**Tethered river survey float**

**Who needs it and why**
- Hydrology bureaus measure river flow from bridges and cableways. They need a small unmanned survey boat, unpowered and towed on a rope, that carries their acoustic current profiler across.
- They buy by tender in sets. Acceptance includes a pull test, and fittings must be replaceable with hand tools for years.

**Must carry**
- Profiler: plain 51 mm tube, 240 mm long to the top of its cap, with a 34 mm aerial above that. Four beams slant by 25° and one points straight down.
- Satellite antenna on a 5/8-11 stud, over the profiler's axis.
- Payload: 1.5 kg, of which the profiler is 0.45 kg.

**Targets**
- At most 850 mm long and 450 mm wide, rope aside.
- At most 4.5 kg with the profiler, without the antenna.
- Buoyancy at least twice the fully loaded weight.
- Currents up to 2 m/s. It faces upstream by itself, with no air under the transducers.
- Tow rope usually rises at 25 to 40°.
- Each towing point on the hull holds 500 N, at up to 45°. The rope's connection holds 1000 N.
- Profiler height and heading, and the change from carrying to working, are set without tools.
- Set down ready for work, the profiler's face stays off the ground. Packed, nothing hangs below the bottom.
- Left in hot sun, then put into cold water. Easily seen from a bridge.

**Business**
- 100 a year, mid-priced; tooling must suit that number.
- We are a small maker of marine instruments with machining, sheet metal, welding, printing and assembly. Local suppliers do plastics and rubber moulding, laminating, casting, coating, foam and rigging.

The designer's answer:

**What the river asks**

With the full payload I expect about 4.85 kg: 3.8 kg with the profiler, and 1.05 kg of antenna. At 2 m/s the water's dynamic pressure is 2 kPa. On a front 0.36 m wide and 25 mm deep that makes about 18 N, and with the fins, the profiler and some waves I count on 20 to 50 N. The 500 N towing points are therefore for snags and rough recovery. I add a case of my own: a 50 N sideways push at the foot of the raised antenna, well above the roughly 20 N that slides a float standing on the ground.

**One flat board**

Two slim hulls with a beam between them would roll less. But two of 850 by 110 mm give only about 0.15 m² of waterplane, so they sink deeper, and they need two mouldings and a stiff joint. A single board at the full size limit would weigh about 4.4 kg, with little left for scatter. I settle on 727 by 357 mm at the crease and 64 mm thick. It fills about four fifths of its box, so it displaces some 13 litres, and it draws 20 to 25 mm. The bow is thinner: the deck falls 13 mm and the bottom rises 17.

The profiler could hang over the stern, but 1.5 kg at 0.35 m trims the float by about 4°. It goes through a well near the middle instead. Its face stands 12 mm below the flat bottom, and the highest edge of the slanted transducers is still over 5 mm below it, so the beams clear the hull. Two shallow flutes beside the well stiffen the bottom and lead bubbles past.

**A skin with no holes under water**

Laminated or thermoformed halves need a seam about 2 m long, and another round the well. Blow moulding needs a dearer tool than 100 a year can pay for. Rotational moulding gives the board and the well in one piece. Orange HDPE with a 4 mm wall over roughly 0.55 m² weighs 2.1 kg.

A wide flat deck in polyethylene is soft, so the well ties it to the bottom, and so do eight pillars. The pillars come from the mould's pins for the plate's screws and the towing eyes. The pins end 6 mm above the outer bottom, so their 4 mm sleeves fuse with the 4 mm floor. The sockets stay blind, are drilled to size in a jig, and take stainless self-tapping inserts. Every fitting then comes off with hand tools and no screw enters the hull's air space.

That air must breathe. Cooling from 50 to 10 °C takes 12 % off its pressure, or 2.4 kN on 0.2 m² of deck. A push-in membrane vent sits high in the tail's notch, about 20 mm above the water, where the horns guard it.

**Holding the profiler by hand**

A 3 mm aluminium 5052 plate on four M5 screws spreads the load on the deck. On it sits a white acetal block, bored 51.2 mm and slit. Clamp screws would need a key, so I use a bought bicycle-type cam lever. Closing the bore by 0.2 mm takes 0.63 mm of the slit. The cam moves about 1 mm, and the rest is squeeze. An O-ring in the bore keeps the profiler from dropping while the lever is open.

A sponge ring under the plate, squeezed from 4 to 2.5 mm, hugs the tube and shuts the top of the well. Otherwise the current could draw air down past the tube and over the transducers.

**A bracket that folds away**

The antenna must stand over the profiler, but its bracket must fold for carrying. Two 3 mm arms of 6061-T6 and a welded platform turn on the clamp's sides. The platform's underside is 216 mm over the deck, 18 mm above the profiler's aerial, which leaves room for the 10 mm head of a 5/8-11 stud. A thin nut locks the stud on the platform, and the antenna is screwed onto it by hand.

With its centre 270 mm from the pivot, the antenna asks for 1.05 × 9.81 × 0.27 = 2.8 N m, and the weight of the bracket, stud and nut brings that to about 3.0. Two disc springs would press each pivot with 660 N. At a friction coefficient of 0.2, on washers with mean radii of 7 and 4 mm, the two sides would then give 2.9 N m, which is too little. So each pivot has three, which press with 990 N and give 4.4 N m. Upright, slits in the arms' ears hook over two thumb screws, whose necks sink into counterbores, so the lock doesn't rest on friction.

For the sideways push, each arm takes 25 N at 208 mm, or 5.2 N m. Through the pivot hole, leaving out the ear, the section is (24 − 5.5) × 3² / 6 = 28 mm³, which gives 187 MPa. 6061-T6 yields at 240 MPa, so it stands that, but not a hand's full push, which needs thicker arms. Welding softens their ends to about 110 MPa; the moment there has to be worked out.

**Facing upstream, standing on the bank**

One centre fin with the area of two would reach about 104 mm below the bottom, and the float would lean over on the ground. Two acetal fins on the stern's sides reach 52 mm. The float then stands on their heels and its forefoot, with the profiler's face about 15 mm up. Each fin has two hand knobs. With the front one out, the fin swings over and forward, and the knob goes back in through a slit. Packed so, the fin's lowest edge is above the bottom. The profiler is drawn up into the well first.

**The tow**

A single bow eye with 50 N on a rope at 35° lifts with 29 N at 285 mm, or 8 N m. The level pull, 41 N some 75 mm above the drag, takes off 3 N m, which leaves about 4° of trim. Four legs move that pull back to about 170 mm ahead of the profiler, and they also steady the heading. Legs of 385 and 806 mm put the ring some 265 mm above the eyes. Seen from the side, the bow legs rise at 45° and the stern legs at 20°, so all four stay taut for a rope between those slopes.

The rope is 2.4 mm stainless wire, coated to 3 mm. Even if only half its circle is steel, 500 N makes 220 MPa. The coating is stripped where the ferrules grip. These are aluminium, which corrodes on wet stainless rope, and must become copper.

The ring is of 6 mm wire on a 20.5 mm mean radius. In soft 316 at 220 MPa it collapses only at 4 × (6³/6) × 220 / 20.5 = 1545 N. First yield comes near 700 N, so a slight set at 1000 N is possible. Wire of 7 mm would first yield near 1100 N, and must replace it.

At each eye, 500 N at 45° acts 23 mm over the deck. A 35 mm acetal base under the shoulder spreads that tilt. The bolt sees between 0.8 and 1.4 kN, depending on how far the base really spreads it. Over the insert's 10 by 20 mm cylinder, 1.4 kN is 2.2 MPa of shear in the plastic.

**Assembly and service**

The hull is drilled and tested with air through the vent's hole. Then come inserts, vent and eyes. Plate, clamp and gasket go on as one unit, followed by lever, bracket and fins, and the bridle is spliced in place. The profiler slides in last. The hull carries no wiring; cell and radio are inside the bought profiler, and its cell changes through a screw plug in the cap. A worn leg is cut off, and its successor's ferrules are pressed with a hand swager. A worn eye is screwed out and needs a new leg too, since the old one is spliced through it.

**Check against the brief**

- Length and width: met, about 732 mm of 850 with the fins and 407 mm of 450 over the knobs.
- Mass: 3.8 kg estimated against 4.5; to be weighed.
- Payload and buoyancy: met, 13 litres for 4.85 kg, or 2.7 times against the 2 asked.
- Profiler and antenna fit: met at the nominal sizes, 51 mm in a 51.2 mm bore and the stud on the axis; the tube's tolerance has to be asked for.
- Facing upstream at 2 m/s without air under the transducers: to be tested.
- Rope at 25 to 40°: met by the leg geometry.
- 500 N a point and 1000 N at the ring: to be tested. Eye bases, sockets and splices need a pull test, and the ring 7 mm wire and a check for set.
- No tools: met for height, heading, fins, bracket and antenna. A wide antenna must come off for carrying, and its own bolt may need a key, so a fixed stud takes the bolt's place and the antenna is turned onto it by hand. The stud's head clears the profiler's aerial by 8 mm.
- Ground clearance and flat packing: met, 15 mm under the face at its working height, and nothing below the bottom once the profiler is up and the fins are stowed.
- Sun and cold water: vented; to be tested.
- Visibility: met by the orange hull.
- Price and tooling: not costed; quotes are needed before release.

Weak spots that stay open:
- A holed hull can flood and must be recovered on its rope. Filling about 11 litres with 40 kg/m³ buoyancy foam would add some 0.4 kg and stay within the mass limit, but isn't in the model yet. The buyer must be asked whether a holed float has to stay up.
- The bracket must be folded before the profiler is drawn up. Its antenna hole then lies only 33.5 mm above the deck, so an antenna wider than about 65 mm has to come off first. The buyer hasn't been asked yet if that will do.

One I don't accept untested: the bracket's friction gives 4.4 N m against 3.0 only if the pivot's insert holds the pull of 990 N and the friction really is 0.2. If it slips, the antenna comes down on a hand, so it must be tested with the antenna on before release. Below 0.14 even three springs let the antenna drop, so the test must be done with wet washers too. The pull is lasting, so creep round the insert and in the nylon washers has to be worked out before then.

design.py (build123d, millimetres) builds the pieces and their assembly, and ends with product, the parts list, where each made piece names the folder of its shop programs. Its other words: bodies: what moves as one, the first standing still; joins: how the copies of a body hold; joints: a tree, each at 0 in the pose drawn; after: joints that move first; holds_by: the pair that keeps a setting, or hand, or load; lifted: off the floor for this move; stops: copies that meet at the end of a range; cables: drawn only; order: each copy with the way it comes from, and how far; show: about six seconds of the product at work; comes_out: pulls right out; slack: loose by nature, but captive; in_place: wound, tied or threaded where it sits; yearly: how many are made in a year; spec: the ratings, loads, sizes and flows of such a product; tools: tool points with their payload. Part 1 of 2:

FILE: design.py
"""Tethered survey float: a one-piece hollow board that carries an acoustic current profiler across a river."""
import functools
from math import acos, asin, atan2, cos, degrees, hypot, radians, sin, sqrt, tan

from build123d import *

# Hull frame: x aft from the profiler's axis, y across, z up from the flat of the deck.

# Hull in plan
BOW, STERN, BEAM = -423, 304, 357
BOW_R, BOW_TURN = 175, 26
SHOULDER_R, SHOULDER_TURN = 105, 50
CORNER_R, TAIL_TURN, NOTCH_R = 27, 29, 170
# Hull from the side
DEPTH = 64
SHEER_X, SHEER_R = -100, 3900  # the deck falls from here to the bow
ROCKER_R = 3000  # the bottom rises from the same place
BEVEL, DECK_EDGE_R, CREASE_R, BILGE_R = 8, 10, 6, 15
DRAFT = 3  # the sides flare downward
WALL = 4
FLUTE_Y, FLUTE_R, FLUTE_DEEP = 62, 30, 5  # two flutes stiffen the bottom and run out in its rise

# Well and hard points
WELL_D, WELL_DRAFT, CORNER_ROUND = 60, 2, 6  # the well flares downward
RECESS_D, RECESS_DEEP, RECESS_SLOPE = 150, 2.5, 20  # under the plate, for the gasket and the clinch nuts
VENT_Z, VENT_D, VENT_HEAD_D, VENT_HEAD_T, VENT_BARB, VENT_L = -22, 10, 16, 1.5, 0.8, 8
VENT_SQUEEZE, VENT_GRIP = 0.3, 4.8  # its shank seals in the hole, and its barb passes the thickest wall
BUSHES = {4: (6.5, 0.75, 8), 5: (8, 1.0, 10), 6: (10, 1.5, 20)}  # self-tapping inserts by their inner thread: outer thread, its pitch, length
PILOT_D = {4: 5.8, 5: 7.2, 6: 9}
PIN_D, PIN_DRAFT = {5: 6.8, 6: 8.8}, 1  # the mould's pins, whose sockets are drilled to the pilot's size
PILOT_OVER, DRILL_POINT = 3, 118  # the hull's pilots are so much deeper than their inserts
KISS = 6  # the deck's pins end so far over the bottom: their sleeves fuse with it into pillars
SIDE_PIN_L = 20
PITCHES = {4: 0.7, 5: 0.8, 6: 1.0, 15.875: 2.309, 20: 1.0}
BOND = 0.1  # glue line in the profiler

# Deck plate
PLATE_L, PLATE_W, PLATE_T, PLATE_R = 190, 256, 3, 20
SCREWS_L, SCREWS_W = 144, 216
PLATE_HOLE, M5_CLEAR, M4_CLEAR, M4_SINK = 6, 5.5, 4.5, 9
PLATE_BORE, CLINCH_HOLE = 54, 5.4
GASKET_T, GASKET_D, GASKET_LIP = 4, 75, 1  # a ring round the well; its bore is tight on the profiler by the lip
PLATE_TOP = PLATE_T  # the plate lies on the deck

# Clamp
CLAMP_W, CLAMP_H, CLAMP_R, CLAMP_EDGE = 82, 30, 9, 2
CLAMP_BORE = 51.2  # for the profiler's 51 mm tube
BORE_LEAD, LEAD_ANGLE, BORE_EDGE = 2, 30, 0.5  # the bore's mouth and its lower edge
DRAG_Z, DRAG_CORD, DRAG_GROOVE_D, DRAG_GROOVE_W = 6, 2, 54.5, 2.8  # an O-ring 51 x 2 carries the profiler while the lever is open
LUG_TIP, LUG_W, LUG_R, LUG_ROOT_R = -65, 20, 12, 4.2
SLIT = 3  # the jaws grip the tube before they meet
ROD_X = -52
FOOT_X, FOOT_Y, FOOT_CBORE, FOOT_CBORE_H = 31, 29, 9.5, 5.8
M4_WASHER_T = 0.8
PILOT_L, LOCK_FLANGE_D = 12, 11
PIVOT_INSERT_D, PIVOT_INSERT_L = 6, 10  # knurled and set hot, so that the bracket's friction can't unscrew it
CLAMP_MID = PLATE_TOP + CLAMP_H / 2

# Quick release: a seat-post cam lever M5
CAM_R, CAM_THROW, CAM_PAST, CAM_H, CAM_PIN = 8, 1, 8, 13, 8
CAM_WASHER_D, CAM_WASHER_T = 12, 5
LEVER_OPEN = 100
ROD_L, ROD_NUT_D, ROD_NUT_L = 55, 12, 16
CAM_Y = LUG_W / 2 + CAM_WASHER_T + CAM_R + CAM_THROW * cos(radians(CAM_PAST))

# Antenna bracket
PIVOT_X, PIVOT_Z, LOCK_R = 13.5, PLATE_TOP + 17, 26
ARM_L, ARM_W, BRACKET_T = 199, 24, 3
TENON_W, TENON_PLAY = 10, 0.3  # locates the arms for welding
EAR_H, EAR_ROOT_R, EAR_SLIT = 35, 10, 5.6
SHOULDER_H, TAB_BASE, TAB_H, TAB_R = 18, 54, 77, 14
ANTENNA_HOLE = 16.2  # for a 5/8-11 UNC survey stud
ANTENNA_D, ANTENNA_STUD, ANTENNA_NECK_D, ANTENNA_KNOB_H, ANTENNA_KNOB_D, ANTENNA_KNOB_HEAD = 15.875, 26, 22, 10, 32, 8  # its low head passes over the profiler's aerial
ANTENNA_NUT_W, ANTENNA_NUT_T = 23.8, 9.5  # locks the stud on the platform; the antenna is screwed on above it
TAB_HOLE = 6.6
M5_WASHER_T = 1
FRICTION_D = 20  # the washer between arm and clamp
DISC_D, DISC_BORE, DISC_T, DISC_CONE, DISCS = 10, 5.2, 0.5, 0.06, 3  # DIN 2093 A10, nested, their cone pressed down from 0.25: 990 N and 4.4 N m on the bracket
SPRING_SEAT = 3 * M5_WASHER_T + BRACKET_T  # from the clamp's side
ARM_Y = CLAMP_W / 2 + M5_WASHER_T  # inside of the arms
LOCK_TURNS = 4  # the lock screws stand backed off
LOCK_GAP = LOCK_TURNS * PITCHES[5]
LOCK_STUD, LOCK_NECK_D, LOCK_H, LOCK_D, LOCK_HEAD = 12, 9, 11, 14, 5
LOCK_SEAT_D, LOCK_SEAT_DEEP = 9.5, 1.2  # the screw's neck sinks into the ear and can't leave by the slit
LOCK_OUT = M5_WASHER_T + BRACKET_T - LOCK_SEAT_DEEP + LOCK_GAP  # its neck from the clamp's side

# Fins
FIN_X, FIN_Z, KNOB_PITCH = 232, -26, 65
FIN_T, FIN_TOP, FIN_DEEP, FIN_SWEEP = 4, 20, 90, 33
FIN_AFT, FIN_CHORD = 25, 110  # at the height of the knobs
FIN_NOSE_R, FIN_HEAD_R, FIN_HEEL_R, FIN_TIP_R, FIN_EDGE_R = 15, 16, 14, 10, 1
FIN_SLIT, FIN_STOW = 5.2, 236
FIN_HOLE = M5_CLEAR
KNOB_D, KNOB_HEAD, KNOB_NECK_D, KNOB_H, KNOB_STUD, KNOB_WASHER_T = 22, 7, 12, 18, 12, 1.6

# Towing eyes
BOW_EYE_X, BOW_EYE_Y, STERN_EYE_X, STERN_EYE_Y = -285, 86, 198, 136
BASE_D, BASE_H, BASE_RIM, BASE_TOP_D = 35, 4, 2.8, 18
EYE_SEAT, BASE_HOLE = 2.5, 6.6  # the eye's shoulder stands in a recess and clamps the base, which spreads its tilt on the deck
EYE_R, EYE_WIRE, EYE_NECK, EYE_SHOULDER_D, EYE_SHOULDER_H = 9, 5, 11.5, 14, 5.5
BASE_RECESS_D = EYE_SHOULDER_D + 0.5
EYE_STUD = 16
EYE_Z = EYE_SEAT + EYE_NECK + EYE_R  # the ring's centre over the deck

# Bridle
ROPE_D, LOOP_R, LOOP_TAPER, THIMBLE_LEG, THIMBLE_T = 3, 10, 18, 21, 0.8
ROPE_CORE, ROPE_BITE, ROPE_KNEE_R, ROPE_TAIL = 2.4, 0.04, 5, 3  # the bare 7 x 7 wire, which the ferrule grips
FERRULE_X, FERRULE_L, FERRULE_W, FERRULE_T = 29, 15, 11, 7
RING_R, RING_WIRE = 20.5, 6  # its wire is sized for the pull of two legs
# The legs in order: bow port and starboard, each 385 from bight to bight inside, then stern port and starboard, each 806.
EYE_TURNS = (35, -4, -16, 12)
EYE_SPLICES = ((4.5, -9.5, -1, 162, -3, -4), (-3, -1.5, -8.5, 108, -2, 132), (-13.5, 3.5, 0.5, 159, 3, -1), (-5.5, -2.5, -0.5, 182, 0, -1))
RING_HEADING, RING_RISE = -35, 71
RING_AT = (-538, 148, RING_R * sin(radians(RING_RISE)) + RING_WIRE / 2)
RING_SPLICES = ((-13, -20.5, -3.5, -60, -3, 24), (-5, 17, -12.5, 0, 13, 186), (-8.5, -13, -11.5, -10, 1, 56), (-13.5, -5, -12, -6, 9, 55))
LEG_RUNS = (((-356, -72, 8), (-396, -52, 0), (-441, -22, -8), (-482, 16, -15), (-515, 57, -20)),
            ((-317, 148, -4), (-333, 181, -29), (-356, 208, -41), (-384, 217, -44), (-414, 212, -39), (-462, 178, -21), (-482, 169, -18)),
            ((100, -96, 33), (39, -71, 35), (-11, -53, 34), (-63, -36, 30), (-171, -3, 19), (-308, 41, 5), (-438, 94, -13)),
            ((91, 131, 24), (25, 126, 21), (-54, 110, 22), (-140, 77, 27), (-220, 46, 33), (-300, 47, 26), (-371, 75, 8), (-459, 119, -15)))

# Current profiler
TUBE_D, TUBE_BORE, PROFILER_L, CAP_TOP = 51, 44, 240, 164
CAP_D, CAP_H, CROWN_D, CROWN_H = 56, 17, 48, 3
BAND_GAP, BAND_GAP_TURN = 20, 170  # the cap's band is open toward the bow
AERIAL_AT, AERIAL_D, AERIAL_TIP_D, AERIAL_H = (-9, -7), 20, 19, 34
AERIAL_FOOT_D, AERIAL_FOOT_H, AERIAL_EDGE_R = 21, 16, 4
CELL_AT, BUTTON_AT, SERVICE_AT = (6, 9), (5, -14), (15, -8)
DOOR_D, DOOR_H = 22, 3  # the battery plug's head
HEAD_H, BEAM_ANGLE, CERAMIC_D = 18, 25, 13
PROFILER_UP = 60  # drawn up into the well for travel
FACE_Z = CAP_TOP - PROFILER_L  # at work the head stands proud of the flat bottom
TUBE_TOP = CAP_TOP - CROWN_H - 3
PORT_D, PORT_L, DOOR_THREAD, DOOR_THREAD_L = 20.5, 4, 20, 6
SEAL_D, SEAL_CORD = 18, 1.5
CELL_D, CELL_L, CELL_PIP = 18.6, 69, 1.2  # a protected 18650, plus down
HOLDER_D, HOLDER_BORE, FLOOR_T, CONTACT_T, CONTACT_D, CONTACT_L = 22, 19, 3, 1, 3, 5
SPRING_D, SPRING_TIP_D, SPRING_WIRE, SPRING_FITTED, SPRING_FREE, SPRING_POCKET = 10, 6, 0.7, 8, 15, 5  # takes cells of 65 to 70
HOLDER_TOP = CAP_TOP - PORT_L
SPRING_Z = HOLDER_TOP - DOOR_THREAD_L + SPRING_POCKET - SPRING_FITTED
FLOOR_Z = SPRING_Z - CELL_L - CONTACT_T  # top of the holder's floor
BOARD_X, BOARD_W, BOARD_T, BOARD_Z, BOARD_TOP = -9, 36, 1.6, FACE_Z + HEAD_H + 8, TUBE_TOP - 18
BOARD_FOOT = 12  # the board is potted so deep in a slot of the head


def sind(angle):
    return sin(radians(angle))


def cosd(angle):
    return cos(radians(angle))


def tand(angle):
    return tan(radians(angle))


def polar(radius, angle):
    return radius * cosd(angle), radius * sind(angle)


def plan(inset=0.0):
    """The hull's outline at the crease, drawn in by inset."""
    turned = BOW_TURN + SHOULDER_TURN
    flank_r = (BEAM / 2 - BOW_R * sind(BOW_TURN) - SHOULDER_R * (sind(turned) - sind(BOW_TURN))) / (1 - sind(turned))
    with BuildSketch() as outline:
        with BuildLine():
            nose = JernArc((BOW + inset, 0), (0, -1), BOW_R - inset, BOW_TURN)
            shoulder = JernArc(nose @ 1, nose % 1, SHOULDER_R - inset, SHOULDER_TURN)
            flank = JernArc(shoulder @ 1, shoulder % 1, flank_r - inset, 90 - turned)
            side = Line(flank @ 1, (STERN - CORNER_R, inset - BEAM / 2))
            corner = JernArc(side @ 1, (1, 0), CORNER_R - inset, 90 + TAIL_TURN)
            run = (-(corner @ 1).Y - (NOTCH_R + inset) * sind(TAIL_TURN)) / cosd(TAIL_TURN)
            tail = Line(corner @ 1, corner @ 1 + (corner % 1) * run)
            JernArc(tail @ 1, tail % 1, NOTCH_R + inset, -TAIL_TURN)
            mirror(about=Plane.XZ)
        make_face()
    return outline.sketch


def side_view(z, radius, far):
    """From a line that is level aft at z and curves toward the bow, to the level far."""
    aft, fore = STERN + 60, SHEER_X - BOW + 60
    with BuildSketch(Plane.XZ) as view:
        with BuildLine():
            bend = JernArc((SHEER_X, z), (-1, 0), abs(radius), degrees(asin(fore / radius)))
            Polyline(bend @ 1, ((bend @ 1).X, far), (aft, far), (aft, z), bend @ 0)
        make_face()
    return view.sketch


def under_deck(depth):
    """From the side, all that lies more than depth under the deck line."""
    return side_view(-depth, SHEER_R - depth, -2 * DEPTH)


def over_keel(height):
    """From the side, all that lies more than height over the keel line."""
    return side_view(height - DEPTH, height - ROCKER_R, DEPTH)


def rim_of(face_list):
    """The edges that belong to one of these faces only."""
    edges = [e for f in face_list for e in f.edges()]
    return [e for e in edges if sum(e.is_same(other) for other in edges) == 1]


def facing(part, low, high):
    """The faces whose normal points up by between low and high."""
    return [f for f in part.faces() if low < f.normal_at().Z < high]


@functools.cache
def board(inset=0.0):
    """Deck, bevel, sides and bottom as one solid, drawn in by inset."""
    low = DEPTH + BILGE_R
    with BuildPart() as body:
        extrude(Plane.XY.offset(-low) * plan(inset - (low - BEVEL) * tand(DRAFT)), low + BEVEL, taper=DRAFT)
        extrude(under_deck(inset), BEAM, both=True, mode=Mode.INTERSECT)
        chamfer(rim_of(facing(body, 0.9, 2)), BEVEL - inset * (2 - sqrt(2)))
        fillet(rim_of(facing(body, 0.9, 2)), DECK_EDGE_R - inset)
        fillet(rim_of(facing(body, 0.3, 2)), CREASE_R - inset)
        extrude(over_keel(inset), BEAM, both=True, mode=Mode.INTERSECT)
        fillet(rim_of(facing(body, -2, -0.9)), BILGE_R - inset)
    return body.part


# Places in the hull's frame
def on_deck(x, y):
    """A place on the deck, z along its normal."""
    slope = degrees(asin(max(SHEER_X - x, 0) / SHEER_R))
    return Pos(x, y, -SHEER_R * (1 - cosd(slope))) * Rot(0, -slope, 0)


def depth_at(x):
    """From the deck to the bottom."""
    run = max(SHEER_X - x, 0)
    return DEPTH - sum(radius - sqrt(radius ** 2 - run ** 2) for radius in (SHEER_R, ROCKER_R))


def on_side(x, hand):
    """A place on the side at the height of the knobs, z outward. hand: -1 port, 1 starboard."""
    return Pos(x, hand * (BEAM / 2 - (FIN_Z + BEVEL) * tand(DRAFT)), FIN_Z) * Rot(-hand * (90 - DRAFT), 0, 0)


def on_clamp(x, hand):
    """A place on the clamp's side at the height of the pivot, z outward."""
    return Pos(x, hand * CLAMP_W / 2, PIVOT_Z) * Rot(-hand * 90, 0, 0)


def up(z):
    return Pos(0, 0, z)


HANDS = (-1, 1)
PLATE_POINTS = [on_deck(a * SCREWS_L / 2, hand * SCREWS_W / 2) for a in (-1, 1) for hand in HANDS]
EYE_POINTS = [on_deck(x, hand * y) for x, y in ((BOW_EYE_X, BOW_EYE_Y), (STERN_EYE_X, STERN_EYE_Y)) for hand in HANDS]
KNOB_POINTS = [on_side(x, hand) for hand in HANDS for x in (FIN_X - KNOB_PITCH, FIN_X)]
PIVOT_POINTS = [on_clamp(PIVOT_X, hand) for hand in HANDS]
LOCK_POINTS = [on_clamp(PIVOT_X - LOCK_R, hand) for hand in HANDS]
FOOT_POINTS = [Pos(FOOT_X, hand * FOOT_Y) for hand in HANDS]
FLIP = Rot(180, 0, 0)
JAW_POINT = Pos(-FOOT_X, -FOOT_Y) * FLIP  # a third screw holds the port jaw from below; the starboard jaw flexes
NOTCH_X = STERN - CORNER_R - NOTCH_R + (CORNER_R + NOTCH_R) / cosd(TAIL_TURN) - (BEAM / 2 - CORNER_R) * tand(TAIL_TURN)
VENT_POINT = Pos(NOTCH_X - (VENT_Z + BEVEL) * tand(DRAFT), 0, VENT_Z) * Rot(0, 90 - DRAFT, 0)  # high in the tail's notch, where water runs off it
# Each socket: its place, its insert's thread, the length of its pin
SOCKETS = [*((place, size, depth_at(place.position.X) - KISS) for places, size in ((PLATE_POINTS, 5), (EYE_POINTS, 6)) for place in places),
           *((place, 5, SIDE_PIN_L) for place in KNOB_POINTS)]
UP = (Align.CENTER, Align.CENTER, Align.MIN)
DOWN = (Align.CENTER, Align.CENTER, Align.MAX)


# Hull
def mould_pin(size, length, grow):
    """A tapered pin with a round end, pointing down; grown by a wall, it is the sleeve that melts onto it."""
    tip = PIN_D[size] / 2 - length * tand(PIN_DRAFT)
    with BuildPart() as pin:
        with BuildSketch(Plane.XZ):
            with BuildLine():
                end = CenterArc((0, tip - length), tip + grow, 270, 90 - PIN_DRAFT)
                flank = PolarLine(end @ 1, length, 90 - PIN_DRAFT)
                Polyline(flank @ 1, (0, (flank @ 1).Y), end @ 0)
            make_face()
        revolve(axis=Axis.Z)
    return pin.part


@functools.cache
def hull_body(inset=0.0):
    """The board with its flutes, recess, well and sockets: the room in the mould, or drawn in by a wall, the room in the hull."""
    floor = -RECESS_DEEP - inset
    waist = WELL_D / 2 + inset / cosd(WELL_DRAFT) + inset * tand(WELL_DRAFT)
    with BuildPart() as body:
        add(board(inset))
        with BuildSketch(Plane.YZ.offset(BOW)):
            with Locations([(hand * FLUTE_Y, FLUTE_DEEP - DEPTH - FLUTE_R) for hand in HANDS]):
                Circle(FLUTE_R + inset)
        extrude(amount=STERN - BOW, mode=Mode.SUBTRACT)
        fillet(rim_of([f for f in body.faces().filter_by(GeomType.CYLINDER) if abs((f.radius or 0) - FLUTE_R - inset) < 0.01]), CORNER_ROUND - inset)
        with BuildSketch(Plane.XZ):
            rim = RECESS_D / 2 + inset * tand(RECESS_SLOPE / 2)
            Polygon((0, floor - DEPTH), (waist + DEPTH * tand(WELL_DRAFT), floor - DEPTH), (waist, floor), (rim - RECESS_DEEP / tand(RECESS_SLOPE), floor),
                    (rim + RECESS_DEEP / tand(RECESS_SLOPE), RECESS_DEEP - inset), (0, RECESS_DEEP - inset), align=None)
        revolve(axis=Axis.Z, mode=Mode.SUBTRACT)
        fillet([e for e in body.edges().filter_by(GeomType.CIRCLE) if abs(e.radius - waist) < DEPTH * tand(WELL_DRAFT) and hypot(e.arc_center.X, e.arc_center.Y) < 1], CORNER_ROUND - inset)
        for place, size, length in SOCKETS:
            add(place * mould_pin(size, length, inset), mode=Mode.SUBTRACT)
    return body.part


def make_hull():
    # One seamless piece of orange, UV-stable polyethylene from a polished mould.
    # The well and eight pillars tie the flat deck to the bottom; all sockets are blind, so no fixing pierces the skin
    with BuildPart() as hull:
        add(hull_body())
        add(hull_body(WALL), mode=Mode.SUBTRACT)
        for place, size, _ in SOCKETS:
            radius, deep = PILOT_D[size] / 2, BUSHES[size][2] + PILOT_OVER
            with Locations(place):
                Cylinder(radius, 2 * deep, mode=Mode.SUBTRACT)
            with Locations(place * up(-deep)):
                Cone(0, radius, radius / tand(DRILL_POINT / 2), align=DOWN, mode=Mode.SUBTRACT)
        with Locations(VENT_POINT):
            Cylinder(VENT_D / 2, 3 * WALL, mode=Mode.SUBTRACT)
    return hull.part


# Deck fittings
def make_deck_plate():
    with BuildPart() as plate:
        with BuildSketch():
            RectangleRounded(PLATE_L, PLATE_W, PLATE_R)
            Circle(PLATE_BORE / 2, mode=Mode.SUBTRACT)
            with GridLocations(SCREWS_L, SCREWS_W, 2, 2):
                Circle(PLATE_HOLE / 2, mode=Mode.SUBTRACT)
            with Locations(*FOOT_POINTS):
                Circle(CLINCH_HOLE / 2, mode=Mode.SUBTRACT)
        extrude(amount=PLATE_T)
        with Locations(JAW_POINT):
            CounterSinkHole(M4_CLEAR / 2, M4_SINK / 2, counter_sink_angle=90)
    return plate.part


def make_gasket():
    # Closed-cell EPDM sponge, stuck under the plate and squeezed from 4 to 2.5 in the deck's recess. It shuts the well and hugs the profiler, so that
    # the current draws no air down the well, and no water comes up under the plate.
    with BuildPart() as gasket:
        with BuildSketch():
            Circle(GASKET_D / 2)
            Circle(TUBE_D / 2 - GASKET_LIP, mode=Mode.SUBTRACT)
        extrude(amount=GASKET_T)
    return gasket.part


def make_eye_base():
    with BuildPart() as base:
        with BuildSketch(Plane.XZ):
            Polygon((BASE_HOLE / 2, 0), (BASE_D / 2, 0), (BASE_D / 2, BASE_RIM), (BASE_TOP_D / 2, BASE_H), (BASE_RECESS_D / 2, BASE_H),
                    (BASE_RECESS_D / 2, EYE_SEAT), (BASE_HOLE / 2, EYE_SEAT), align=None)
        revolve(axis=Axis.Z)
    return base.part


def clamp_outline():
    with BuildSketch() as outline:
        RectangleRounded(CLAMP_W, CLAMP_W, CLAMP_R)
        Rectangle(-LUG_TIP, LUG_W, align=(Align.MAX, Align.CENTER))
        fillet([v for v in outline.vertices() if v.X < 0.01 - CLAMP_W / 2 and abs(v.Y) < LUG_W], LUG_ROOT_R)
    return outline.sketch


def make_clamp():
    # Drawn unstrained; the shut cam takes up the bore's play with half of its stroke and squeezes with the rest
    with BuildPart() as clamp:
        extrude(clamp_outline(), CLAMP_H)
        fillet(clamp.edges().group_by(Axis.Z)[-1], CLAMP_EDGE)
        with BuildSketch(Plane.XZ):  # the lug's round nose
            with Locations((LUG_TIP, CLAMP_H / 2)):
                Rectangle(2 * LUG_R, 2 * CLAMP_H)
                RectangleRounded(3 * LUG_R, CLAMP_H, LUG_R, align=(Align.MIN, Align.CENTER), mode=Mode.SUBTRACT)
        extrude(amount=LUG_W, both=True, mode=Mode.SUBTRACT)
        Cylinder(CLAMP_BORE / 2, 3 * CLAMP_H, mode=Mode.SUBTRACT)
        chamfer([e for e in clamp.edges().filter_by(GeomType.CIRCLE).group_by(Axis.Z)[0] if abs(e.radius - CLAMP_BORE / 2) < 0.01], BORE_EDGE)
        with Locations(up(CLAMP_H)):
            Cone(CLAMP_BORE / 2, CLAMP_BORE / 2 + BORE_LEAD, BORE_LEAD / tand(LEAD_ANGLE), align=DOWN, mode=Mode.SUBTRACT)
        with Locations(up(DRAG_Z)):
            Cylinder(DRAG_GROOVE_D / 2, DRAG_GROOVE_W, mode=Mode.SUBTRACT)
        with Locations((LUG_TIP, 0, 0)):
            Box(-2 * LUG_TIP - CLAMP_BORE / 2, SLIT, 3 * CLAMP_H, mode=Mode.SUBTRACT)
        with Locations(up(CLAMP_H)):
            with Locations(*FOOT_POINTS):
                CounterBoreHole(M4_CLEAR / 2, FOOT_CBORE / 2, FOOT_CBORE_H)
        with Locations(Pos(ROD_X, 0, CLAMP_H / 2) * Rot(90, 0, 0)):
            Cylinder(M5_CLEAR / 2, 2 * LUG_W, mode=Mode.SUBTRACT)
        with Locations(JAW_POINT):
            Cylinder(PILOT_D[4] / 2, 2 * PILOT_L, mode=Mode.SUBTRACT)
        for places, diameter in ((PIVOT_POINTS, PIVOT_INSERT_D), (LOCK_POINTS, PILOT_D[5])):
            with Locations([up(-PLATE_TOP) * place for place in places]):
                Cylinder(diameter / 2, 2 * PILOT_L, mode=Mode.SUBTRACT)
    return clamp.part


def make_bracket_arm():
    """The origin is the pivot. The slit in the ear hooks over the lock screw when the bracket is upright."""
    half, end = ARM_W / 2, ARM_L - BRACKET_T
    with BuildPart() as arm:
        with BuildSketch() as outline:
            with BuildLine():
                Polyline((0, -half), (end, -half), (end, half), (half + EAR_ROOT_R, half))
                RadiusArc((half + EAR_ROOT_R, half), (half, half + EAR_ROOT_R), EAR_ROOT_R)
                Line((half, half + EAR_ROOT_R), (half, EAR_H))
                CenterArc((0, EAR_H), half, 0, 180)
                Line((-half, EAR_H), (-half, 0))
                CenterArc((0, 0), half, 180, 90)
            make_face()
            with Locations((end, 0)):
                Rectangle(2 * BRACKET_T, TENON_W)
            Circle(M5_CLEAR / 2, mode=Mode.SUBTRACT)
            SlotArc(Edge.make_circle(LOCK_R, start_angle=90 + degrees((EAR_SLIT - 5.1) / 2 / LOCK_R), end_angle=135), EAR_SLIT, mode=Mode.SUBTRACT)
            fillet([v for v in outline.vertices() if abs(v.X + half) < 0.01 and half < v.Y < EAR_H - 1], 1)
        extrude(amount=BRACKET_T)
        with Locations((0, LOCK_R, BRACKET_T)):
            Cylinder(LOCK_SEAT_D / 2, LOCK_SEAT_DEEP, align=DOWN, mode=Mode.SUBTRACT)
    return arm.part


def make_starboard_arm():
    with BuildPart() as arm:  # the same blank, counterbored from its other face
        mirror(make_bracket_arm(), about=Plane.XY.offset(BRACKET_T / 2))
    return arm.part


def make_bracket_platform():
    # Welded to the arms, since a U so deep would strike the brake's punch
    half, side = ARM_W / 2, ARM_Y + BRACKET_T
    reach = hypot(TAB_BASE / 2, TAB_H - SHOULDER_H)
    touch = degrees(atan2(SHOULDER_H - TAB_H, TAB_BASE / 2) + acos(TAB_R / reach))
    with BuildPart() as platform:
        with BuildSketch() as outline:
            with BuildLine():
                Polyline((0, -half), (side, -half), (side, SHOULDER_H), (TAB_BASE / 2, SHOULDER_H), Vector(0, TAB_H) + polar(TAB_R, touch))
                CenterArc((0, TAB_H), TAB_R, touch, 90 - touch)
                mirror(about=Plane.YZ)
            make_face()
            fillet([v for v in outline.vertices() if abs(v.Y - SHOULDER_H) < 0.01], BRACKET_T)
            with GridLocations(2 * side, 0, 2, 1):
                Rectangle(2 * (BRACKET_T + TENON_PLAY), TENON_W + 2 * TENON_PLAY, mode=Mode.SUBTRACT)
            with Locations((0, PIVOT_X)):  # on the profiler's axis when the bracket is upright
                Circle(ANTENNA_HOLE / 2, mode=Mode.SUBTRACT)
            with Locations((0, TAB_H)):
                Circle(TAB_HOLE / 2, mode=Mode.SUBTRACT)
        extrude(amount=BRACKET_T)
    return platform.part


FIN_CORNERS = [(x - z * tand(FIN_SWEEP), z) for x, z in ((FIN_AFT - FIN_CHORD, FIN_TOP), (FIN_AFT - FIN_CHORD, -FIN_DEEP), (FIN_AFT, -FIN_DEEP), (FIN_AFT, FIN_TOP))]


def fin_blank():
    """The origin is the pivot."""
    with BuildSketch() as blank:
        Polygon(*FIN_CORNERS, align=None)
        for corner, radius in zip(FIN_CORNERS, (FIN_NOSE_R, FIN_HEEL_R, FIN_TIP_R, FIN_HEAD_R)):
            fillet(blank.vertices().sort_by_distance(corner)[0], radius)
    return blank.sketch


def fin_slit():
    with BuildSketch() as slit:
        SlotArc(Edge.make_circle(KNOB_PITCH, start_angle=540 - FIN_STOW, end_angle=340), FIN_SLIT)
    return slit.sketch


FIN_HOLES = [(0, 0), (-KNOB_PITCH, 0)]


def make_fin():
    """The front knob goes through the front hole when the fin is down, and through the slit when it is stowed."""
    with BuildPart() as fin:
        extrude(fin_blank(), FIN_T / 2, both=True)
        fillet(fin.edges().filter_by(Plane.XY), FIN_EDGE_R)
        extrude(fin_slit(), FIN_T, both=True, mode=Mode.SUBTRACT)
        with Locations(FIN_HOLES):
            Hole(FIN_HOLE / 2)
    return fin.part


# Bought parts
def hex_socket(top, across, deep):
    with BuildSketch(Plane.XY.offset(top - deep)) as socket:
        RegularPolygon(across / 2, 6, major_radius=False)
    return socket.sketch


def make_button_screw(length):
    with BuildPart() as screw:  # ISO 7380 M5
        with BuildSketch(Plane.XZ):
            with BuildLine():
                Polyline((1.9, 2.75), (0, 2.75), (0, -length), (1.9, -length), (2.5, 0.6 - length), (2.5, 0), (4.75, 0), (4.75, 0.4))
                RadiusArc((4.75, 0.4), (1.9, 2.75), -5)
            make_face()
        revolve(axis=Axis.Z)
        extrude(hex_socket(2.75, 3, 2), 2, mode=Mode.SUBTRACT)
    return screw.part


def make_foot_screw():
    with BuildPart() as screw:  # ISO 4762 M4x30
        Cylinder(2, 30, align=DOWN)
        Cylinder(3.5, 4, align=UP)
        chamfer(screw.edges().sort_by(Axis.Z)[0], 0.45)
        chamfer(screw.edges().sort_by(Axis.Z)[-1], 0.35)
        extrude(hex_socket(4, 3, 2.2), 2.2, mode=Mode.SUBTRACT)
    return screw.part


def make_jaw_screw():
    with BuildPart() as screw:  # ISO 10642 M4x10
        Cylinder(2, 10, align=DOWN)
        chamfer(screw.edges().sort_by(Axis.Z)[0], 0.4)
        Cone(2, 4.48, 2.48, align=DOWN)
        extrude(hex_socket(0, 2.5, 1.5), 1.5, mode=Mode.SUBTRACT)
    return screw.part


def make_ring(bore, outside, height, align=UP):
    with BuildPart() as ring:  # washers
        Cylinder(outside / 2, height, align=align)
        Hole(bore / 2)
    return ring.part


def make_o_ring(bore, cord):
    with BuildPart() as ring:
        Torus((bore + cord) / 2, cord / 2)
    return ring.part


def make_disc_spring():
    with BuildPart() as disc:  # as fitted
        with BuildSketch(Plane.XZ):
            Polygon((DISC_D / 2, 0), (DISC_D / 2, DISC_T), (DISC_BORE / 2, DISC_T + DISC_CONE), (DISC_BORE / 2, DISC_CONE), align=None)
        revolve(axis=Axis.Z)
    return disc.part


def make_vent():
    with BuildPart() as vent:  # a soft grommet with a membrane in its head: the hull breathes in sun and cold, and takes no water
        with BuildSketch(Plane.XZ):
            Polygon((0, VENT_HEAD_T), (VENT_HEAD_D / 2, VENT_HEAD_T), (VENT_HEAD_D / 2, 0), (VENT_D / 2 + VENT_SQUEEZE, 0),
                    (VENT_D / 2 + VENT_SQUEEZE, -VENT_GRIP), (VENT_D / 2 + VENT_BARB, -VENT_GRIP),
                    (VENT_D / 2 - VENT_BARB, -VENT_L), (VENT_D / 4, -VENT_L), (VENT_D / 4, VENT_HEAD_T / 2), (0, VENT_HEAD_T / 2), align=None)
        revolve(axis=Axis.Z)
    return vent.part


def make_tapping_insert(size, flange_d=0):
    """Its slotted end cuts its own thread in the clamp or the hull. The bracket's ear is clamped on the flange."""
    outside, pitch, length = BUSHES[size]
    with BuildPart() as insert:
        Cylinder(outside / 2, length, align=DOWN)
        chamfer(insert.edges().sort_by(Axis.Z)[0], pitch / 2)
        if flange_d:
            Cylinder(flange_d / 2, M5_WASHER_T, align=UP)
            chamfer(insert.edges().sort_by(Axis.Z)[-1], 0.5)
        Hole(size / 2)
    return insert.part


def make_clinch_nut():
    with BuildPart() as nut:
        Cylinder(7.9 / 2, 2, align=UP)
        Cylinder(CLINCH_HOLE / 2, 0.9, align=DOWN)
        Hole(2)
    return nut.part


def make_antenna_nut():
    with BuildPart() as nut:
        extrude(hex_socket(ANTENNA_NUT_T, ANTENNA_NUT_W, ANTENNA_NUT_T), ANTENNA_NUT_T)
        Hole(ANTENNA_D / 2)
    return nut.part


def make_eye_bolt():
    with BuildPart() as eye:
        with Locations(up(EYE_NECK + EYE_R) * Rot(90, 0, 0)):
            Torus(EYE_R, EYE_WIRE / 2)
        Cylinder(EYE_SHOULDER_D / 2, EYE_SHOULDER_H, align=UP)
        with Locations(up(EYE_SHOULDER_H)):
            Cone(EYE_SHOULDER_D / 2 - 1, EYE_WIRE / 2 + 1, EYE_NECK + 1 - EYE_SHOULDER_H, align=UP)
        Cylinder(3, EYE_STUD, align=DOWN)
        chamfer(eye.edges().sort_by(Axis.Z)[0], 0.6)
    return eye.part


def make_thumb_knob(size, stud, neck_d, height, head_d, head_h, flutes):
    with BuildPart() as knob:
        Cylinder(size / 2, stud, align=DOWN)
        chamfer(knob.edges().sort_by(Axis.Z)[0], 0.6)
        Cylinder(neck_d / 2, height, align=UP)
        with Locations(up(height)):
            Cylinder(head_d / 2, head_h, align=DOWN)
        fillet([e for e in knob.edges().filter_by(GeomType.CIRCLE) if abs(e.radius - head_d / 2) < 0.01], 1)
        with Locations(up(height)):
            with PolarLocations(head_d / 2 + 0.5, flutes):
                Cylinder(1.1, head_h, align=DOWN, mode=Mode.SUBTRACT)
    return knob.part


def make_clamp_rod():
    with BuildPart() as rod:  # the origin is the cam's pin; the rod points to -y
        Cylinder(CAM_PIN / 2, CAM_H + 1)
        chamfer(rod.edges().filter_by(GeomType.CIRCLE), 0.4)
        Cylinder(2.5, ROD_L, rotation=(90, 0, 0), align=UP)
    return rod.part


def make_clamp_lever():
    with BuildPart() as lever:  # shut a little past centre
        with BuildSketch(Plane.XY.offset(-CAM_H / 2)):
            with BuildLine():
                back = ThreePointArc((-2, 6.5), (-27, -7), (-43, -31))
                tip = JernArc(back @ 1, back % 1, 2.5, 180)
                belly = ThreePointArc(tip @ 1, (-22, -11), (-4, -3))
                Line(belly @ 1, back @ 0)
            make_face()
            with Locations(polar(CAM_THROW, 270 + CAM_PAST)):
                Circle(CAM_R)
            Circle(CAM_PIN / 2 + 0.05, mode=Mode.SUBTRACT)
        extrude(amount=CAM_H)
        with BuildSketch(Plane.XY.offset(-2.6)):  # the fork in which the rod swings
            for angle in (270, 270 + LEVER_OPEN):
                with Locations(Rot(0, 0, angle)):
                    Rectangle(2 * CAM_R, 5.04, align=(Align.MIN, Align.CENTER))
            Polygon((0, 0), polar(2 * CAM_R, 270), polar(2 * CAM_R, 270 + LEVER_OPEN / 2), polar(2 * CAM_R, 270 + LEVER_OPEN), align=None)
        extrude(amount=5.2, mode=Mode.SUBTRACT)
    return lever.part


def make_rod_nut():
    with BuildPart() as nut:  # sets the grip while the lever is open; the shut cam draws it against the port jaw
        Cylinder(ROD_NUT_D / 2, ROD_NUT_L, align=UP)
        chamfer(nut.edges().filter_by(GeomType.CIRCLE), 0.8)
        with PolarLocations(ROD_NUT_D / 2 + 0.3, 16):
            Cylinder(0.7, ROD_NUT_L, align=UP, mode=Mode.SUBTRACT)
        Hole(2.5)
    return nut.part


LOOP_SIDE = Vector(*polar(LOOP_R, 90 - LOOP_TAPER))  # where the rope leaves the bight
LOOP_RUN = Vector(*polar(1, -LOOP_TAPER))
ROPE_APART = ROPE_CORE / 2 + 0.02  # from the ferrule's middle to each of its two wires
LOOP_LEG = (LOOP_SIDE.Y - ROPE_APART - ROPE_KNEE_R * (1 - cosd(LOOP_TAPER))) / sind(LOOP_TAPER)
ROPE_END = FERRULE_X + FERRULE_L + ROPE_TAIL


def make_thimble():
    groove = ROPE_D / 2 + 0.02
    with BuildPart() as thimble:  # the origin is the middle of the bight; the point is toward +x
        with BuildLine() as path:
            leg = Line(LOOP_SIDE + LOOP_RUN * THIMBLE_LEG, LOOP_SIDE)
            CenterArc((0, 0), LOOP_R, 90 - LOOP_TAPER, 180 + 2 * LOOP_TAPER)
            mirror(leg, about=Plane.XZ)
        with BuildSketch(Plane(origin=leg @ 0, x_dir=(0, 0, 1), z_dir=-LOOP_RUN)):
            Circle(groove + THIMBLE_T)
            Circle(groove, mode=Mode.SUBTRACT)
            with Locations((0, 0.3)):
                Rectangle(2 * ROPE_D, ROPE_D, align=(Align.CENTER, Align.MIN), mode=Mode.SUBTRACT)
        sweep(path=path.line)
    return thimble.part


def make_rope_eye():
    # The end of a leg, turned back round its thimble: coated in the bight, bare in the ferrule, and one rope with the leg
    with BuildPart() as rope:
        with BuildLine() as wire:
            leg = Line(LOOP_SIDE, LOOP_SIDE + LOOP_RUN * LOOP_LEG)
            knee = JernArc(leg @ 1, leg % 1, ROPE_KNEE_R, LOOP_TAPER)
            tail = Line(knee @ 1, (ROPE_END, ROPE_APART))
            mirror(about=Plane.XZ)
            CenterArc((0, 0), LOOP_R, 90 - LOOP_TAPER, 180 + 2 * LOOP_TAPER)
        with BuildSketch(Plane(origin=tail @ 1, z_dir=(1, 0, 0))):
            Circle(ROPE_CORE / 2)
        sweep(path=wire.line)
        with BuildLine() as coat:
            leg = Line(LOOP_SIDE, LOOP_SIDE + LOOP_RUN * (LOOP_LEG - 0.5))
            mirror(about=Plane.XZ)
            CenterArc((0, 0), LOOP_R, 90 - LOOP_TAPER, 180 + 2 * LOOP_TAPER)
        with BuildSketch(Plane(origin=leg @ 1, z_dir=LOOP_RUN)):
            Circle(ROPE_D / 2)
        sweep(path=coat.line)
    return rope.part


def make_ferrule():
    with BuildPart() as ferrule:  # as pressed, shut round both bare wires
        with BuildSketch(Plane.YZ) as section:
            with GridLocations(FERRULE_W - FERRULE_T, 0, 2, 1):
                Circle(FERRULE_T / 2)
            fillet([v for v in section.vertices() if abs(v.X) < 0.01], 1.5)
        extrude(amount=FERRULE_L)
        chamfer([e for face in ferrule.faces().filter_by(Plane.YZ) for e in face.edges()], 0.6)
        with BuildSketch(Plane.YZ):
            with GridLocations(2 * ROPE_APART, 0, 2, 1):
                Circle((ROPE_CORE - ROPE_BITE) / 2)
            Rectangle(2 * ROPE_APART, ROPE_CORE / 2)
        extrude(amount=FERRULE_L, mode=Mode.SUBTRACT)
    return ferrule.part


def make_tow_ring():
    with BuildPart() as ring:
        Torus(RING_R, RING_WIRE / 2)
    return ring.part


def make_profiler_tube():
    with BuildPart() as tube:
        with BuildSketch(Plane.XY.offset(FACE_Z + HEAD_H)):
            Circle(TUBE_D / 2)
            Circle(TUBE_BORE / 2, mode=Mode.SUBTRACT)
        extrude(amount=TUBE_TOP - FACE_Z - HEAD_H)
    return tube.part


def make_transducer_head():
    flat = CERAMIC_D / 2 + 2
    with BuildPart() as head:  # four slanted beams and an upright one
        with Locations(up(FACE_Z)):
            Cylinder(TUBE_D / 2, HEAD_H, align=UP)
        with Locations(up(FACE_Z + HEAD_H)):
            Cylinder((TUBE_BORE - BOND) / 2, BOARD_Z - FACE_Z - HEAD_H, align=UP)
        with Locations((BOARD_X, 0, BOARD_Z)):
            Box(BOARD_T + BOND, BOARD_W + BOND, BOARD_FOOT, align=DOWN, mode=Mode.SUBTRACT)
        facets = [Rot(0, 0, 45 + 90 * k) * Pos(flat, 0, FACE_Z) * Rot(0, -BEAM_ANGLE, 0) for k in range(4)]
        with Locations(facets):
            Box(2 * TUBE_D, 2 * TUBE_D, HEAD_H, align=DOWN, mode=Mode.SUBTRACT)
        with Locations(up(FACE_Z), *[facet * Pos(flat, 0, 0) for facet in facets]):
            Cylinder(CERAMIC_D / 2, 0.6, mode=Mode.SUBTRACT)
    return head.part


def make_profiler_board():
    with BuildPart() as board:  # processor, compass, tilt sensor, radio and the five transmitters
        with Locations((BOARD_X, 0, BOARD_TOP)):
            Box(BOARD_T, BOARD_W, BOARD_TOP - BOARD_Z + BOARD_FOOT, align=DOWN)
        with BuildSketch(Plane.YZ.offset(BOARD_X - BOARD_T / 2)):
            for z, wide, high in ((110, 16, 22), (78, 8, 8), (48, 18, 18), (18, 22, 12)):
                with Locations((0, z)):
                    Rectangle(wide, high)
            with Locations([(0, BOARD_Z + 10 + 11 * k) for k in range(5)]):
                Rectangle(20, 8)
        extrude(amount=-3)
    return board.part


def make_cell_holder():
    with BuildPart() as holder:  # a metal sleeve, which leads the cell's minus from the plug's thread to the board
        Cylinder(HOLDER_D / 2, HOLDER_TOP - FLOOR_Z + FLOOR_T, align=DOWN)
        CounterBoreHole(HOLDER_BORE / 2, DOOR_THREAD / 2, DOOR_THREAD_L + 2)
    return holder.part


def make_plus_contact():
    with BuildPart() as contact:  # a stud through the holder's insulating floor
        Cylinder(CONTACT_D / 2, CONTACT_L, align=DOWN)
        Cylinder(4, CONTACT_T, align=UP)
    return contact.part


def make_cell():
    with BuildPart() as cell:
        with Locations(up(CELL_PIP)):
            Cylinder(CELL_D / 2, CELL_L - CELL_PIP, align=UP)
        chamfer(cell.edges().filter_by(GeomType.CIRCLE), 0.4)
        Cylinder(3.3, CELL_PIP, align=UP)
    return cell.part


def make_cell_spring():
    with BuildPart() as spring:  # a conical coil as fitted, its tip wound in flat on the cell
        Cone(SPRING_TIP_D / 2, SPRING_D / 2, SPRING_FITTED - SPRING_WIRE, align=UP)
        with Locations(up(SPRING_FITTED)):
            Cylinder(SPRING_D / 2, SPRING_WIRE, align=DOWN)
            Cone(SPRING_TIP_D / 2 - SPRING_WIRE, SPRING_D / 2 - SPRING_WIRE, SPRING_FITTED - SPRING_WIRE, align=DOWN, mode=Mode.SUBTRACT)
    return spring.part


def make_battery_plug():
    """It turns about the cell's axis and carries only the spring; no lead goes to it. z = 0 is under its head."""
    land, end = PORT_D / 2 - 0.05, -PORT_L - DOOR_THREAD_L
    with BuildPart() as plug:
        with BuildSketch(Plane.XZ):
            Polygon((0, DOOR_H), (DOOR_D / 2 - 0.5, DOOR_H), (DOOR_D / 2, DOOR_H - 0.5), (DOOR_D / 2, 0), (land, 0), (land, 0.3 - PORT_L), (DOOR_THREAD / 2, 0.1 - PORT_L),
                    (DOOR_THREAD / 2, end + 0.6), (DOOR_THREAD / 2 - 0.6, end), (SPRING_D / 2, end), (SPRING_D / 2, end + SPRING_POCKET), (0, end + SPRING_POCKET), align=None)
            with Locations((SEAL_D / 2, -PORT_L / 2)):
                Rectangle(SEAL_CORD, 1.4 * SEAL_CORD, align=(Align.MIN, Align.CENTER), mode=Mode.SUBTRACT)
        revolve(axis=Axis.Z)
        with Locations(up(DOOR_H) * Rot(0, 0, 60)):  # slot for a coin
            Box(16, 2.4, 2, align=DOWN, mode=Mode.SUBTRACT)
    return plug.part


def make_profiler_cap():
    collar = CAP_TOP - CROWN_H
    with BuildPart() as cap:  # stays on the tube; the cell is changed through its port
        with BuildSketch(Plane.XZ):
            Polygon((0, CAP_TOP), (CROWN_D / 2 - 1, CAP_TOP), (CROWN_D / 2, collar), (CAP_D / 2 - 1, collar), (CAP_D / 2, collar - 1),
                    (CAP_D / 2, collar - CAP_H + 1), (CAP_D / 2 - 1, collar - CAP_H), ((TUBE_D + BOND) / 2, collar - CAP_H), ((TUBE_D + BOND) / 2, TUBE_TOP), (0, TUBE_TOP), align=None)
        revolve(axis=Axis.Z)
        with BuildSketch(Plane.XY.offset(CAP_TOP)):
            with Locations(Rot(0, 0, BAND_GAP_TURN)):
                Rectangle(CAP_D, BAND_GAP, align=(Align.MIN, Align.CENTER))
            Circle(CROWN_D / 2 + 0.2, mode=Mode.SUBTRACT)
        extrude(amount=-CROWN_H - CAP_H, mode=Mode.SUBTRACT)
        with Locations((*AERIAL_AT, CAP_TOP)):
            Cone(AERIAL_D / 2, AERIAL_TIP_D / 2, AERIAL_H, align=UP)
            Cylinder(AERIAL_FOOT_D / 2, AERIAL_FOOT_H, align=UP)
        fillet(cap.edges().sort_by(Axis.Z)[-1], AERIAL_EDGE_R)
        with Locations((*CELL_AT, HOLDER_TOP)):
            Cylinder(PORT_D / 2, PORT_L, align=UP, mode=Mode.SUBTRACT)
            Cylinder((HOLDER_D + BOND) / 2, HOLDER_TOP - TUBE_TOP, align=DOWN, mode=Mode.SUBTRACT)
        with Locations((*SERVICE_AT, CAP_TOP)):
            Cylinder(5, 2, align=UP)
            Cylinder(3.5, 4, align=UP)
        with Locations((*BUTTON_AT, CAP_TOP)):
            Cylinder(4.5, 2, align=UP)
            Cylinder(3, 3, align=UP)
        with BuildSketch(Plane.XZ.rotated((0, 0, 25))):  # eye for a leash
            with Locations((CAP_D / 2 - 3, collar + 2)):
                RectangleRounded(9, 9, 3)
                with Locations((0, 0.5)):
                    Circle(1.5, mode=Mode.SUBTRACT)
        extrude(amount=3, both=True)
    return cap.part


# On the floor the float lies on the heels of its fins and on its forefoot.
FIN_PLACES = [KNOB_POINTS[1] * up(FIN_T / 2), KNOB_POINTS[3] * up(FIN_T / 2) * Rot(180, 0, 0)]
HEEL = (FIN_PLACES[0] * Pos(FIN_CORNERS[1][0] + FIN_HEEL_R * tand(45 - FIN_SWEEP / 2), FIN_HEEL_R - FIN_DEEP)).position
FOOT_RUN = SHEER_X - BOW - BILGE_R + (depth_at(BOW + BILGE_R) - BILGE_R) * tand(DRAFT)
FOREFOOT = Vector(SHEER_X - FOOT_RUN, 0, ROCKER_R - DEPTH - sqrt((ROCKER_R - BILGE_R) ** 2 - FOOT_RUN ** 2))
STANCE = Vector(HEEL.X - FOREFOOT.X, 0, FOREFOOT.Z - HEEL.Z)
TRIM = degrees(atan2(STANCE.Z, STANCE.X) + asin((FIN_HEEL_R - BILGE_R) / STANCE.length))
BOAT = up(BILGE_R - FOREFOOT.X * sind(TRIM) - FOREFOOT.Z * cosd(TRIM)) * Rot(0, -TRIM, 0)


PIVOT = Pos(PIVOT_X, 0, PIVOT_Z)
ANTENNA_POINT = PIVOT * Plane.YZ.offset(ARM_L - BRACKET_T).location * Pos(0, PIVOT_X)  # under the platform, z toward the antenna
CAM = Pos(ROD_X, CAM_Y, CLAMP_MID)
BAY = Pos(*CELL_AT)


def lying(x, y, z, heading, rise, roll=0):
    return Pos(x, y, z) * Rot(0, 0, heading) * Rot(0, -rise, 0) * Rot(roll, 0, 0)

SPLICES = [BOAT * place * up(EYE_Z) * lying(*splice) for place, splice in zip(EYE_POINTS, EYE_SPLICES)] + [Pos(RING_AT) * lying(*splice) for splice in RING_SPLICES]

if __name__ == "__main__":
    m4_washer, m5_washer, knob_washer = make_ring(4.3, 9, M4_WASHER_T), make_ring(5.3, 10, M5_WASHER_T), make_ring(5, KNOB_NECK_D, KNOB_WASHER_T)
    m5_screw, foot_screw, clinch_nut = make_button_screw(12), make_foot_screw(), make_clinch_nut()
    m5_insert, lock_insert, eye_insert = make_tapping_insert(5), make_tapping_insert(5, LOCK_FLANGE_D), make_tapping_insert(6)
    pivot_insert = make_ring(5, PIVOT_INSERT_D, PIVOT_INSERT_L, DOWN)
    friction_washer, disc_spring, pivot_screw = make_ring(5.3, FRICTION_D, M5_WASHER_T), make_disc_spring(), make_button_screw(16)
    lock_screw = make_thumb_knob(5, LOCK_STUD, LOCK_NECK_D, LOCK_H, LOCK_D, LOCK_HEAD, 12)
    fin, knob = make_fin(), make_thumb_knob(5, KNOB_STUD, KNOB_NECK_D, KNOB_H, KNOB_D, KNOB_HEAD, 16)
    eye_base, eye_bolt = make_eye_base(), make_eye_bolt()
    thimble, rope_eye, ferrule = make_thimble(), make_rope_eye(), make_ferrule()
    assembly = Compound(children=[
        BOAT * make_hull(),  # Hull-1
        *[BOAT * place * m5_insert for place in PLATE_POINTS + KNOB_POINTS],  # Insert M5
        *[BOAT * place * eye_insert for place in EYE_POINTS],  # Eye insert
        BOAT * VENT_POINT * make_vent(),  # Vent-1
        BOAT * up(-(RECESS_DEEP + GASKET_T) / 2) * make_gasket(),  # Gasket-1
        BOAT * make_deck_plate(),  # Deck plate-1
        *[BOAT * place * up(PLATE_TOP) * m5_washer for place in PLATE_POINTS],  # Plate washer
        *[BOAT * place * up(PLATE_TOP + M5_WASHER_T) * m5_screw for place in PLATE_POINTS],  # Plate screw
        *[BOAT * place * FLIP * clinch_nut for place in FOOT_POINTS],  # Clinch nut
        BOAT * up(PLATE_TOP) * make_clamp(),  # Clamp-1
        *[BOAT * place * up(PLATE_TOP + CLAMP_H - FOOT_CBORE_H) * m4_washer for place in FOOT_POINTS],  # Foot washer
        *[BOAT * place * up(PLATE_TOP + CLAMP_H - FOOT_CBORE_H + M4_WASHER_T) * foot_screw for place in FOOT_POINTS],  # Foot screw
        BOAT * up(PLATE_TOP) * JAW_POINT * make_tapping_insert(4),  # Jaw insert-1
        BOAT * JAW_POINT * make_jaw_screw(),  # Jaw screw-1
        BOAT * up(PLATE_TOP + DRAG_Z) * make_o_ring(TUBE_D, DRAG_CORD),  # Drag ring-1
        *[BOAT * place * pivot_insert for place in PIVOT_POINTS],  # Pivot insert
        *[BOAT * place * lock_insert for place in LOCK_POINTS],  # Lock insert
        BOAT * CAM * make_clamp_rod(),  # Clamp rod-1
        BOAT * CAM * make_clamp_lever(),  # Clamp lever-1
        BOAT * Pos(ROD_X, LUG_W / 2, CLAMP_MID) * Rot(-90, 0, 0) * make_ring(5.2, CAM_WASHER_D, CAM_WASHER_T),  # Cam washer-1
        BOAT * Pos(ROD_X, -LUG_W / 2, CLAMP_MID) * Rot(90, 0, 0) * make_rod_nut(),  # Rod nut-1
        BOAT * PIVOT * Pos(0, -ARM_Y) * Rot(90, 0, 0) * make_bracket_arm(),  # Bracket arm-1
        BOAT * PIVOT * Pos(0, ARM_Y + BRACKET_T) * Rot(90, 0, 0) * make_starboard_arm(),  # Starboard arm-1
        BOAT * PIVOT * Plane.YZ.offset(ARM_L - BRACKET_T).location * make_bracket_platform(),  # Bracket platform-1
        BOAT * ANTENNA_POINT * FLIP * make_thumb_knob(ANTENNA_D, ANTENNA_STUD, ANTENNA_NECK_D, ANTENNA_KNOB_H, ANTENNA_KNOB_D, ANTENNA_KNOB_HEAD, 24),  # Antenna stud-1
        BOAT * ANTENNA_POINT * up(BRACKET_T) * make_antenna_nut(),  # Antenna nut-1
        *[BOAT * place * friction_washer for place in PIVOT_POINTS],  # Friction washer
        *[BOAT * place * up(M5_WASHER_T + BRACKET_T) * m5_washer for place in PIVOT_POINTS],  # Bracket washer
        *[BOAT * place * up(SPRING_SEAT - M5_WASHER_T) * m5_washer for place in PIVOT_POINTS],  # Pivot washer
        *[BOAT * place * up(SPRING_SEAT + k * DISC_T) * disc_spring for k in range(DISCS) for place in PIVOT_POINTS],  # Disc spring
        *[BOAT * place * up(SPRING_SEAT + DISCS * DISC_T + DISC_CONE) * pivot_screw for place in PIVOT_POINTS],  # Pivot screw
        *[BOAT * place * up(LOCK_OUT) * lock_screw for place in LOCK_POINTS],  # Lock screw
        *[BOAT * place * fin for place in FIN_PLACES],  # Fin
        *[BOAT * place * up(FIN_T) * knob_washer for place in KNOB_POINTS],  # Fin washer
        *[BOAT * place * up(FIN_T + KNOB_WASHER_T) * knob for place in KNOB_POINTS],  # Fin knob
        *[BOAT * place * eye_base for place in EYE_POINTS],  # Eye base
        *[BOAT * place * up(EYE_SEAT) * Rot(0, 0, turn) * eye_bolt for place, turn in zip(EYE_POINTS, EYE_TURNS)],  # Eye bolt
        *[place * thimble for place in SPLICES],  # Thimble
        *[place * rope_eye for place in SPLICES],  # Rope eye
        *[place * Pos(FERRULE_X, 0, 0) * ferrule for place in SPLICES],  # Ferrule
        lying(*RING_AT, RING_HEADING, RING_RISE) * make_tow_ring(),  # Tow ring-1
        BOAT * make_profiler_tube(),  # Profiler tube-1
        BOAT * make_transducer_head(),  # Transducer head-1
        BOAT * make_profiler_board(),  # Profiler board-1
        BOAT * BAY * up(HOLDER_TOP) * make_cell_holder(),  # Cell holder-1
        BOAT * BAY * up(FLOOR_Z) * make_ring(CONTACT_D, HOLDER_BORE - BOND, FLOOR_T, DOWN),  # Holder floor-1
        BOAT * BAY * up(FLOOR_Z) * make_plus_contact(),  # Plus contact-1
        BOAT * BAY * up(SPRING_Z - CELL_L) * make_cell(),  # Cell-1
        BOAT * BAY * up(SPRING_Z) * make_cell_spring(),  # Cell spring-1
        BOAT * BAY * up(CAP_TOP) * make_battery_plug(),  # Battery plug-1
        BOAT * BAY * up(CAP_TOP - PORT_L / 2) * make_o_ring(SEAL_D, SEAL_CORD),  # Cap seal-1
        BOAT * make_profiler_cap(),  # Profiler cap-1
    ])


def at(place):
    """Where a place or a point of the hull's frame lies."""
    return list((BOAT * (place if isinstance(place, Location) else Pos(place))).position)


def way(place=Location(), direction=(0, 0, 1)):
    """Where a direction of that place points."""
    return list(Vector(at(place * Pos(direction))) - Vector(at(place)))


def copies(name, count, first=1):
    return [f"{name}-{k}" for k in range(first, first + count)]


def thread(male, size, start, end):
    return [{"male": male, "d": size, "pitch": PITCHES[size], "from": start, "to": end}]


def tapping_threads(size, top=0):
    outside, pitch, length = BUSHES[size]
    return thread(False, size, [0, 0, top], [0, 0, -length]) + [{"male": True, "d": outside, "pitch": -pitch, "from": [0, 0, 0], "to": [0, 0, -length]}]


def splice_points(body, place):
    """The coated rope on its way from a splice."""
    return [[body, list((place * Pos(x, ROPE_APART)).position), list(place.x_axis.direction)] for x in (FERRULE_X + FERRULE_L + 0.5, ROPE_END + 1)]


def bridle_leg(k):
    first, last = splice_points(ENDS[k], SPLICES[k]), splice_points("apex", SPLICES[k + 4])
    line = [Vector(first[-1][1]), *(Vector(at(p)) for p in LEG_RUNS[k]), Vector(last[-1][1])]
    run = [["apex" if p[0] < BOW_EYE_X - 20 else "hull", list(here), list(((after - here).normalized() + (here - before).normalized()).normalized())]
           for p, before, here, after in zip(LEG_RUNS[k], line, line[1:], line[2:])]
    return {"d": ROPE_D, "finish": GREEN, "through": first + run + [[body, p, [-v for v in d]] for body, p, d in reversed(last)]}


def lead(d, finish, *points):
    """A lead inside the profiler, through points with their directions."""
    return {"d": d, "finish": finish, "through": [["profiler", at(p), way(direction=toward)] for p, toward in points]}


def cap_lead(d, finish, x, y, drop):
    """A lead from the cap's underside down to the board."""
    return lead(d, finish, ((x, y, TUBE_TOP), BELOW), ((x, y, BOARD_TOP), BELOW), ((BOARD_FACE, y, BOARD_TOP - drop), AHEAD))


def put(names, place=Location(), direction=(0, 0, 1), travel=40):
    return {"put": [names] if isinstance(names, str) else names, "from": way(place, direction), "travel": travel}


SIDES = ("port", "starboard")
ENDS = [f"{end} {side} end" for end in ("bow", "stern") for side in SIDES]
KNOBS = [f"{side} {which} knob" for side in SIDES for which in ("front", "rear")]
PROFILER = "five-beam 3 MHz current profiler with radio and protected Li-ion cell 3.6 V with thermistor"
QUICK_RELEASE = "quick-release cam lever M5 x 55"
ORANGE, BLACK, GREEN, STEEL = "#d9431c plastic", "#141414 plastic", "#1c6b3f plastic", "stainless steel"
BRACKET_DROP = degrees(asin((PIVOT_Z - ARM_W / 2) / ARM_L))  # until its end lies on the deck
PROFILER_DROP = CAP_TOP - CROWN_H - CAP_H - PLATE_TOP - CLAMP_H + CLAMP_BORE / 2 + BORE_LEAD - (CAP_D / 2 - 1)  # until its cap lies in the clamp's mouth
ARMS = ["Bracket arm-1", "Starboard arm-1"]
BOARD_FACE = BOARD_X + BOARD_T / 2
LEG_PULL, TOW_RISE = 500, 45  # newtons that each eye and leg holds, and the rope's slope from a bridge
LOCKED = (("Pivot screw", "Pivot insert", 2), ("Plate screw", "Insert M5", 4), ("Foot screw", "Clinch nut", 2), ("Jaw screw", "Jaw insert", 1), ("Eye bolt", "Eye insert", 4), ("Antenna stud", "Antenna nut", 1))
OVER_DECK = 160  # what goes on the deck comes from this height or more
KNOB_FREE = 360 * (KNOB_STUD - KNOB_WASHER_T + 1) / PITCHES[5]  # the front knob is out of its insert and of the fin
FINS_FREED = {name: KNOB_FREE if "front" in name else 360 for name in KNOBS}
AHEAD, ALOFT, BELOW = (-1, 0, 0), (0, 0, 1), (0, 0, -1)

product = {
    "name": "Tethered survey float with current profiler",
    "yearly": 100,
    "pieces": {
        "Hull": {"folder": "hull", "material": "HDPE", "finish": ORANGE},
        "Insert M5": {"bought": "self-tapping threaded insert M5, 8 x 10", "material": "stainless steel 316", "finish": STEEL, "grams": 2, "threads": tapping_threads(5)},
        "Eye insert": {"bought": "self-tapping threaded insert M6, 10 x 20", "material": "stainless steel 316", "finish": STEEL, "grams": 7, "threads": tapping_threads(6)},
        "Vent": {"bought": "push-in membrane vent IP68 for a 10 mm hole", "material": "TPE", "finish": "black rubber", "grams": 0.7},
        "Gasket": {"folder": "gasket", "material": "foam", "finish": "black rubber"},
        "Deck plate": {"folder": "deck_plate", "material": "aluminium 5052-H32", "finish": "#0c0c0e paint"},
        "Plate washer": {"bought": "ISO7089 M5", "material": "stainless steel 316", "finish": STEEL},
        "Plate screw": {"bought": "ISO7380 M5x12", "material": "stainless steel 316", "finish": STEEL},
        "Clinch nut": {"bought": "CLINCH M4", "material": "stainless steel 316", "finish": STEEL},
        "Clamp": {"folder": "clamp", "material": "acetal (POM)", "finish": "#e9edf5 plastic"},
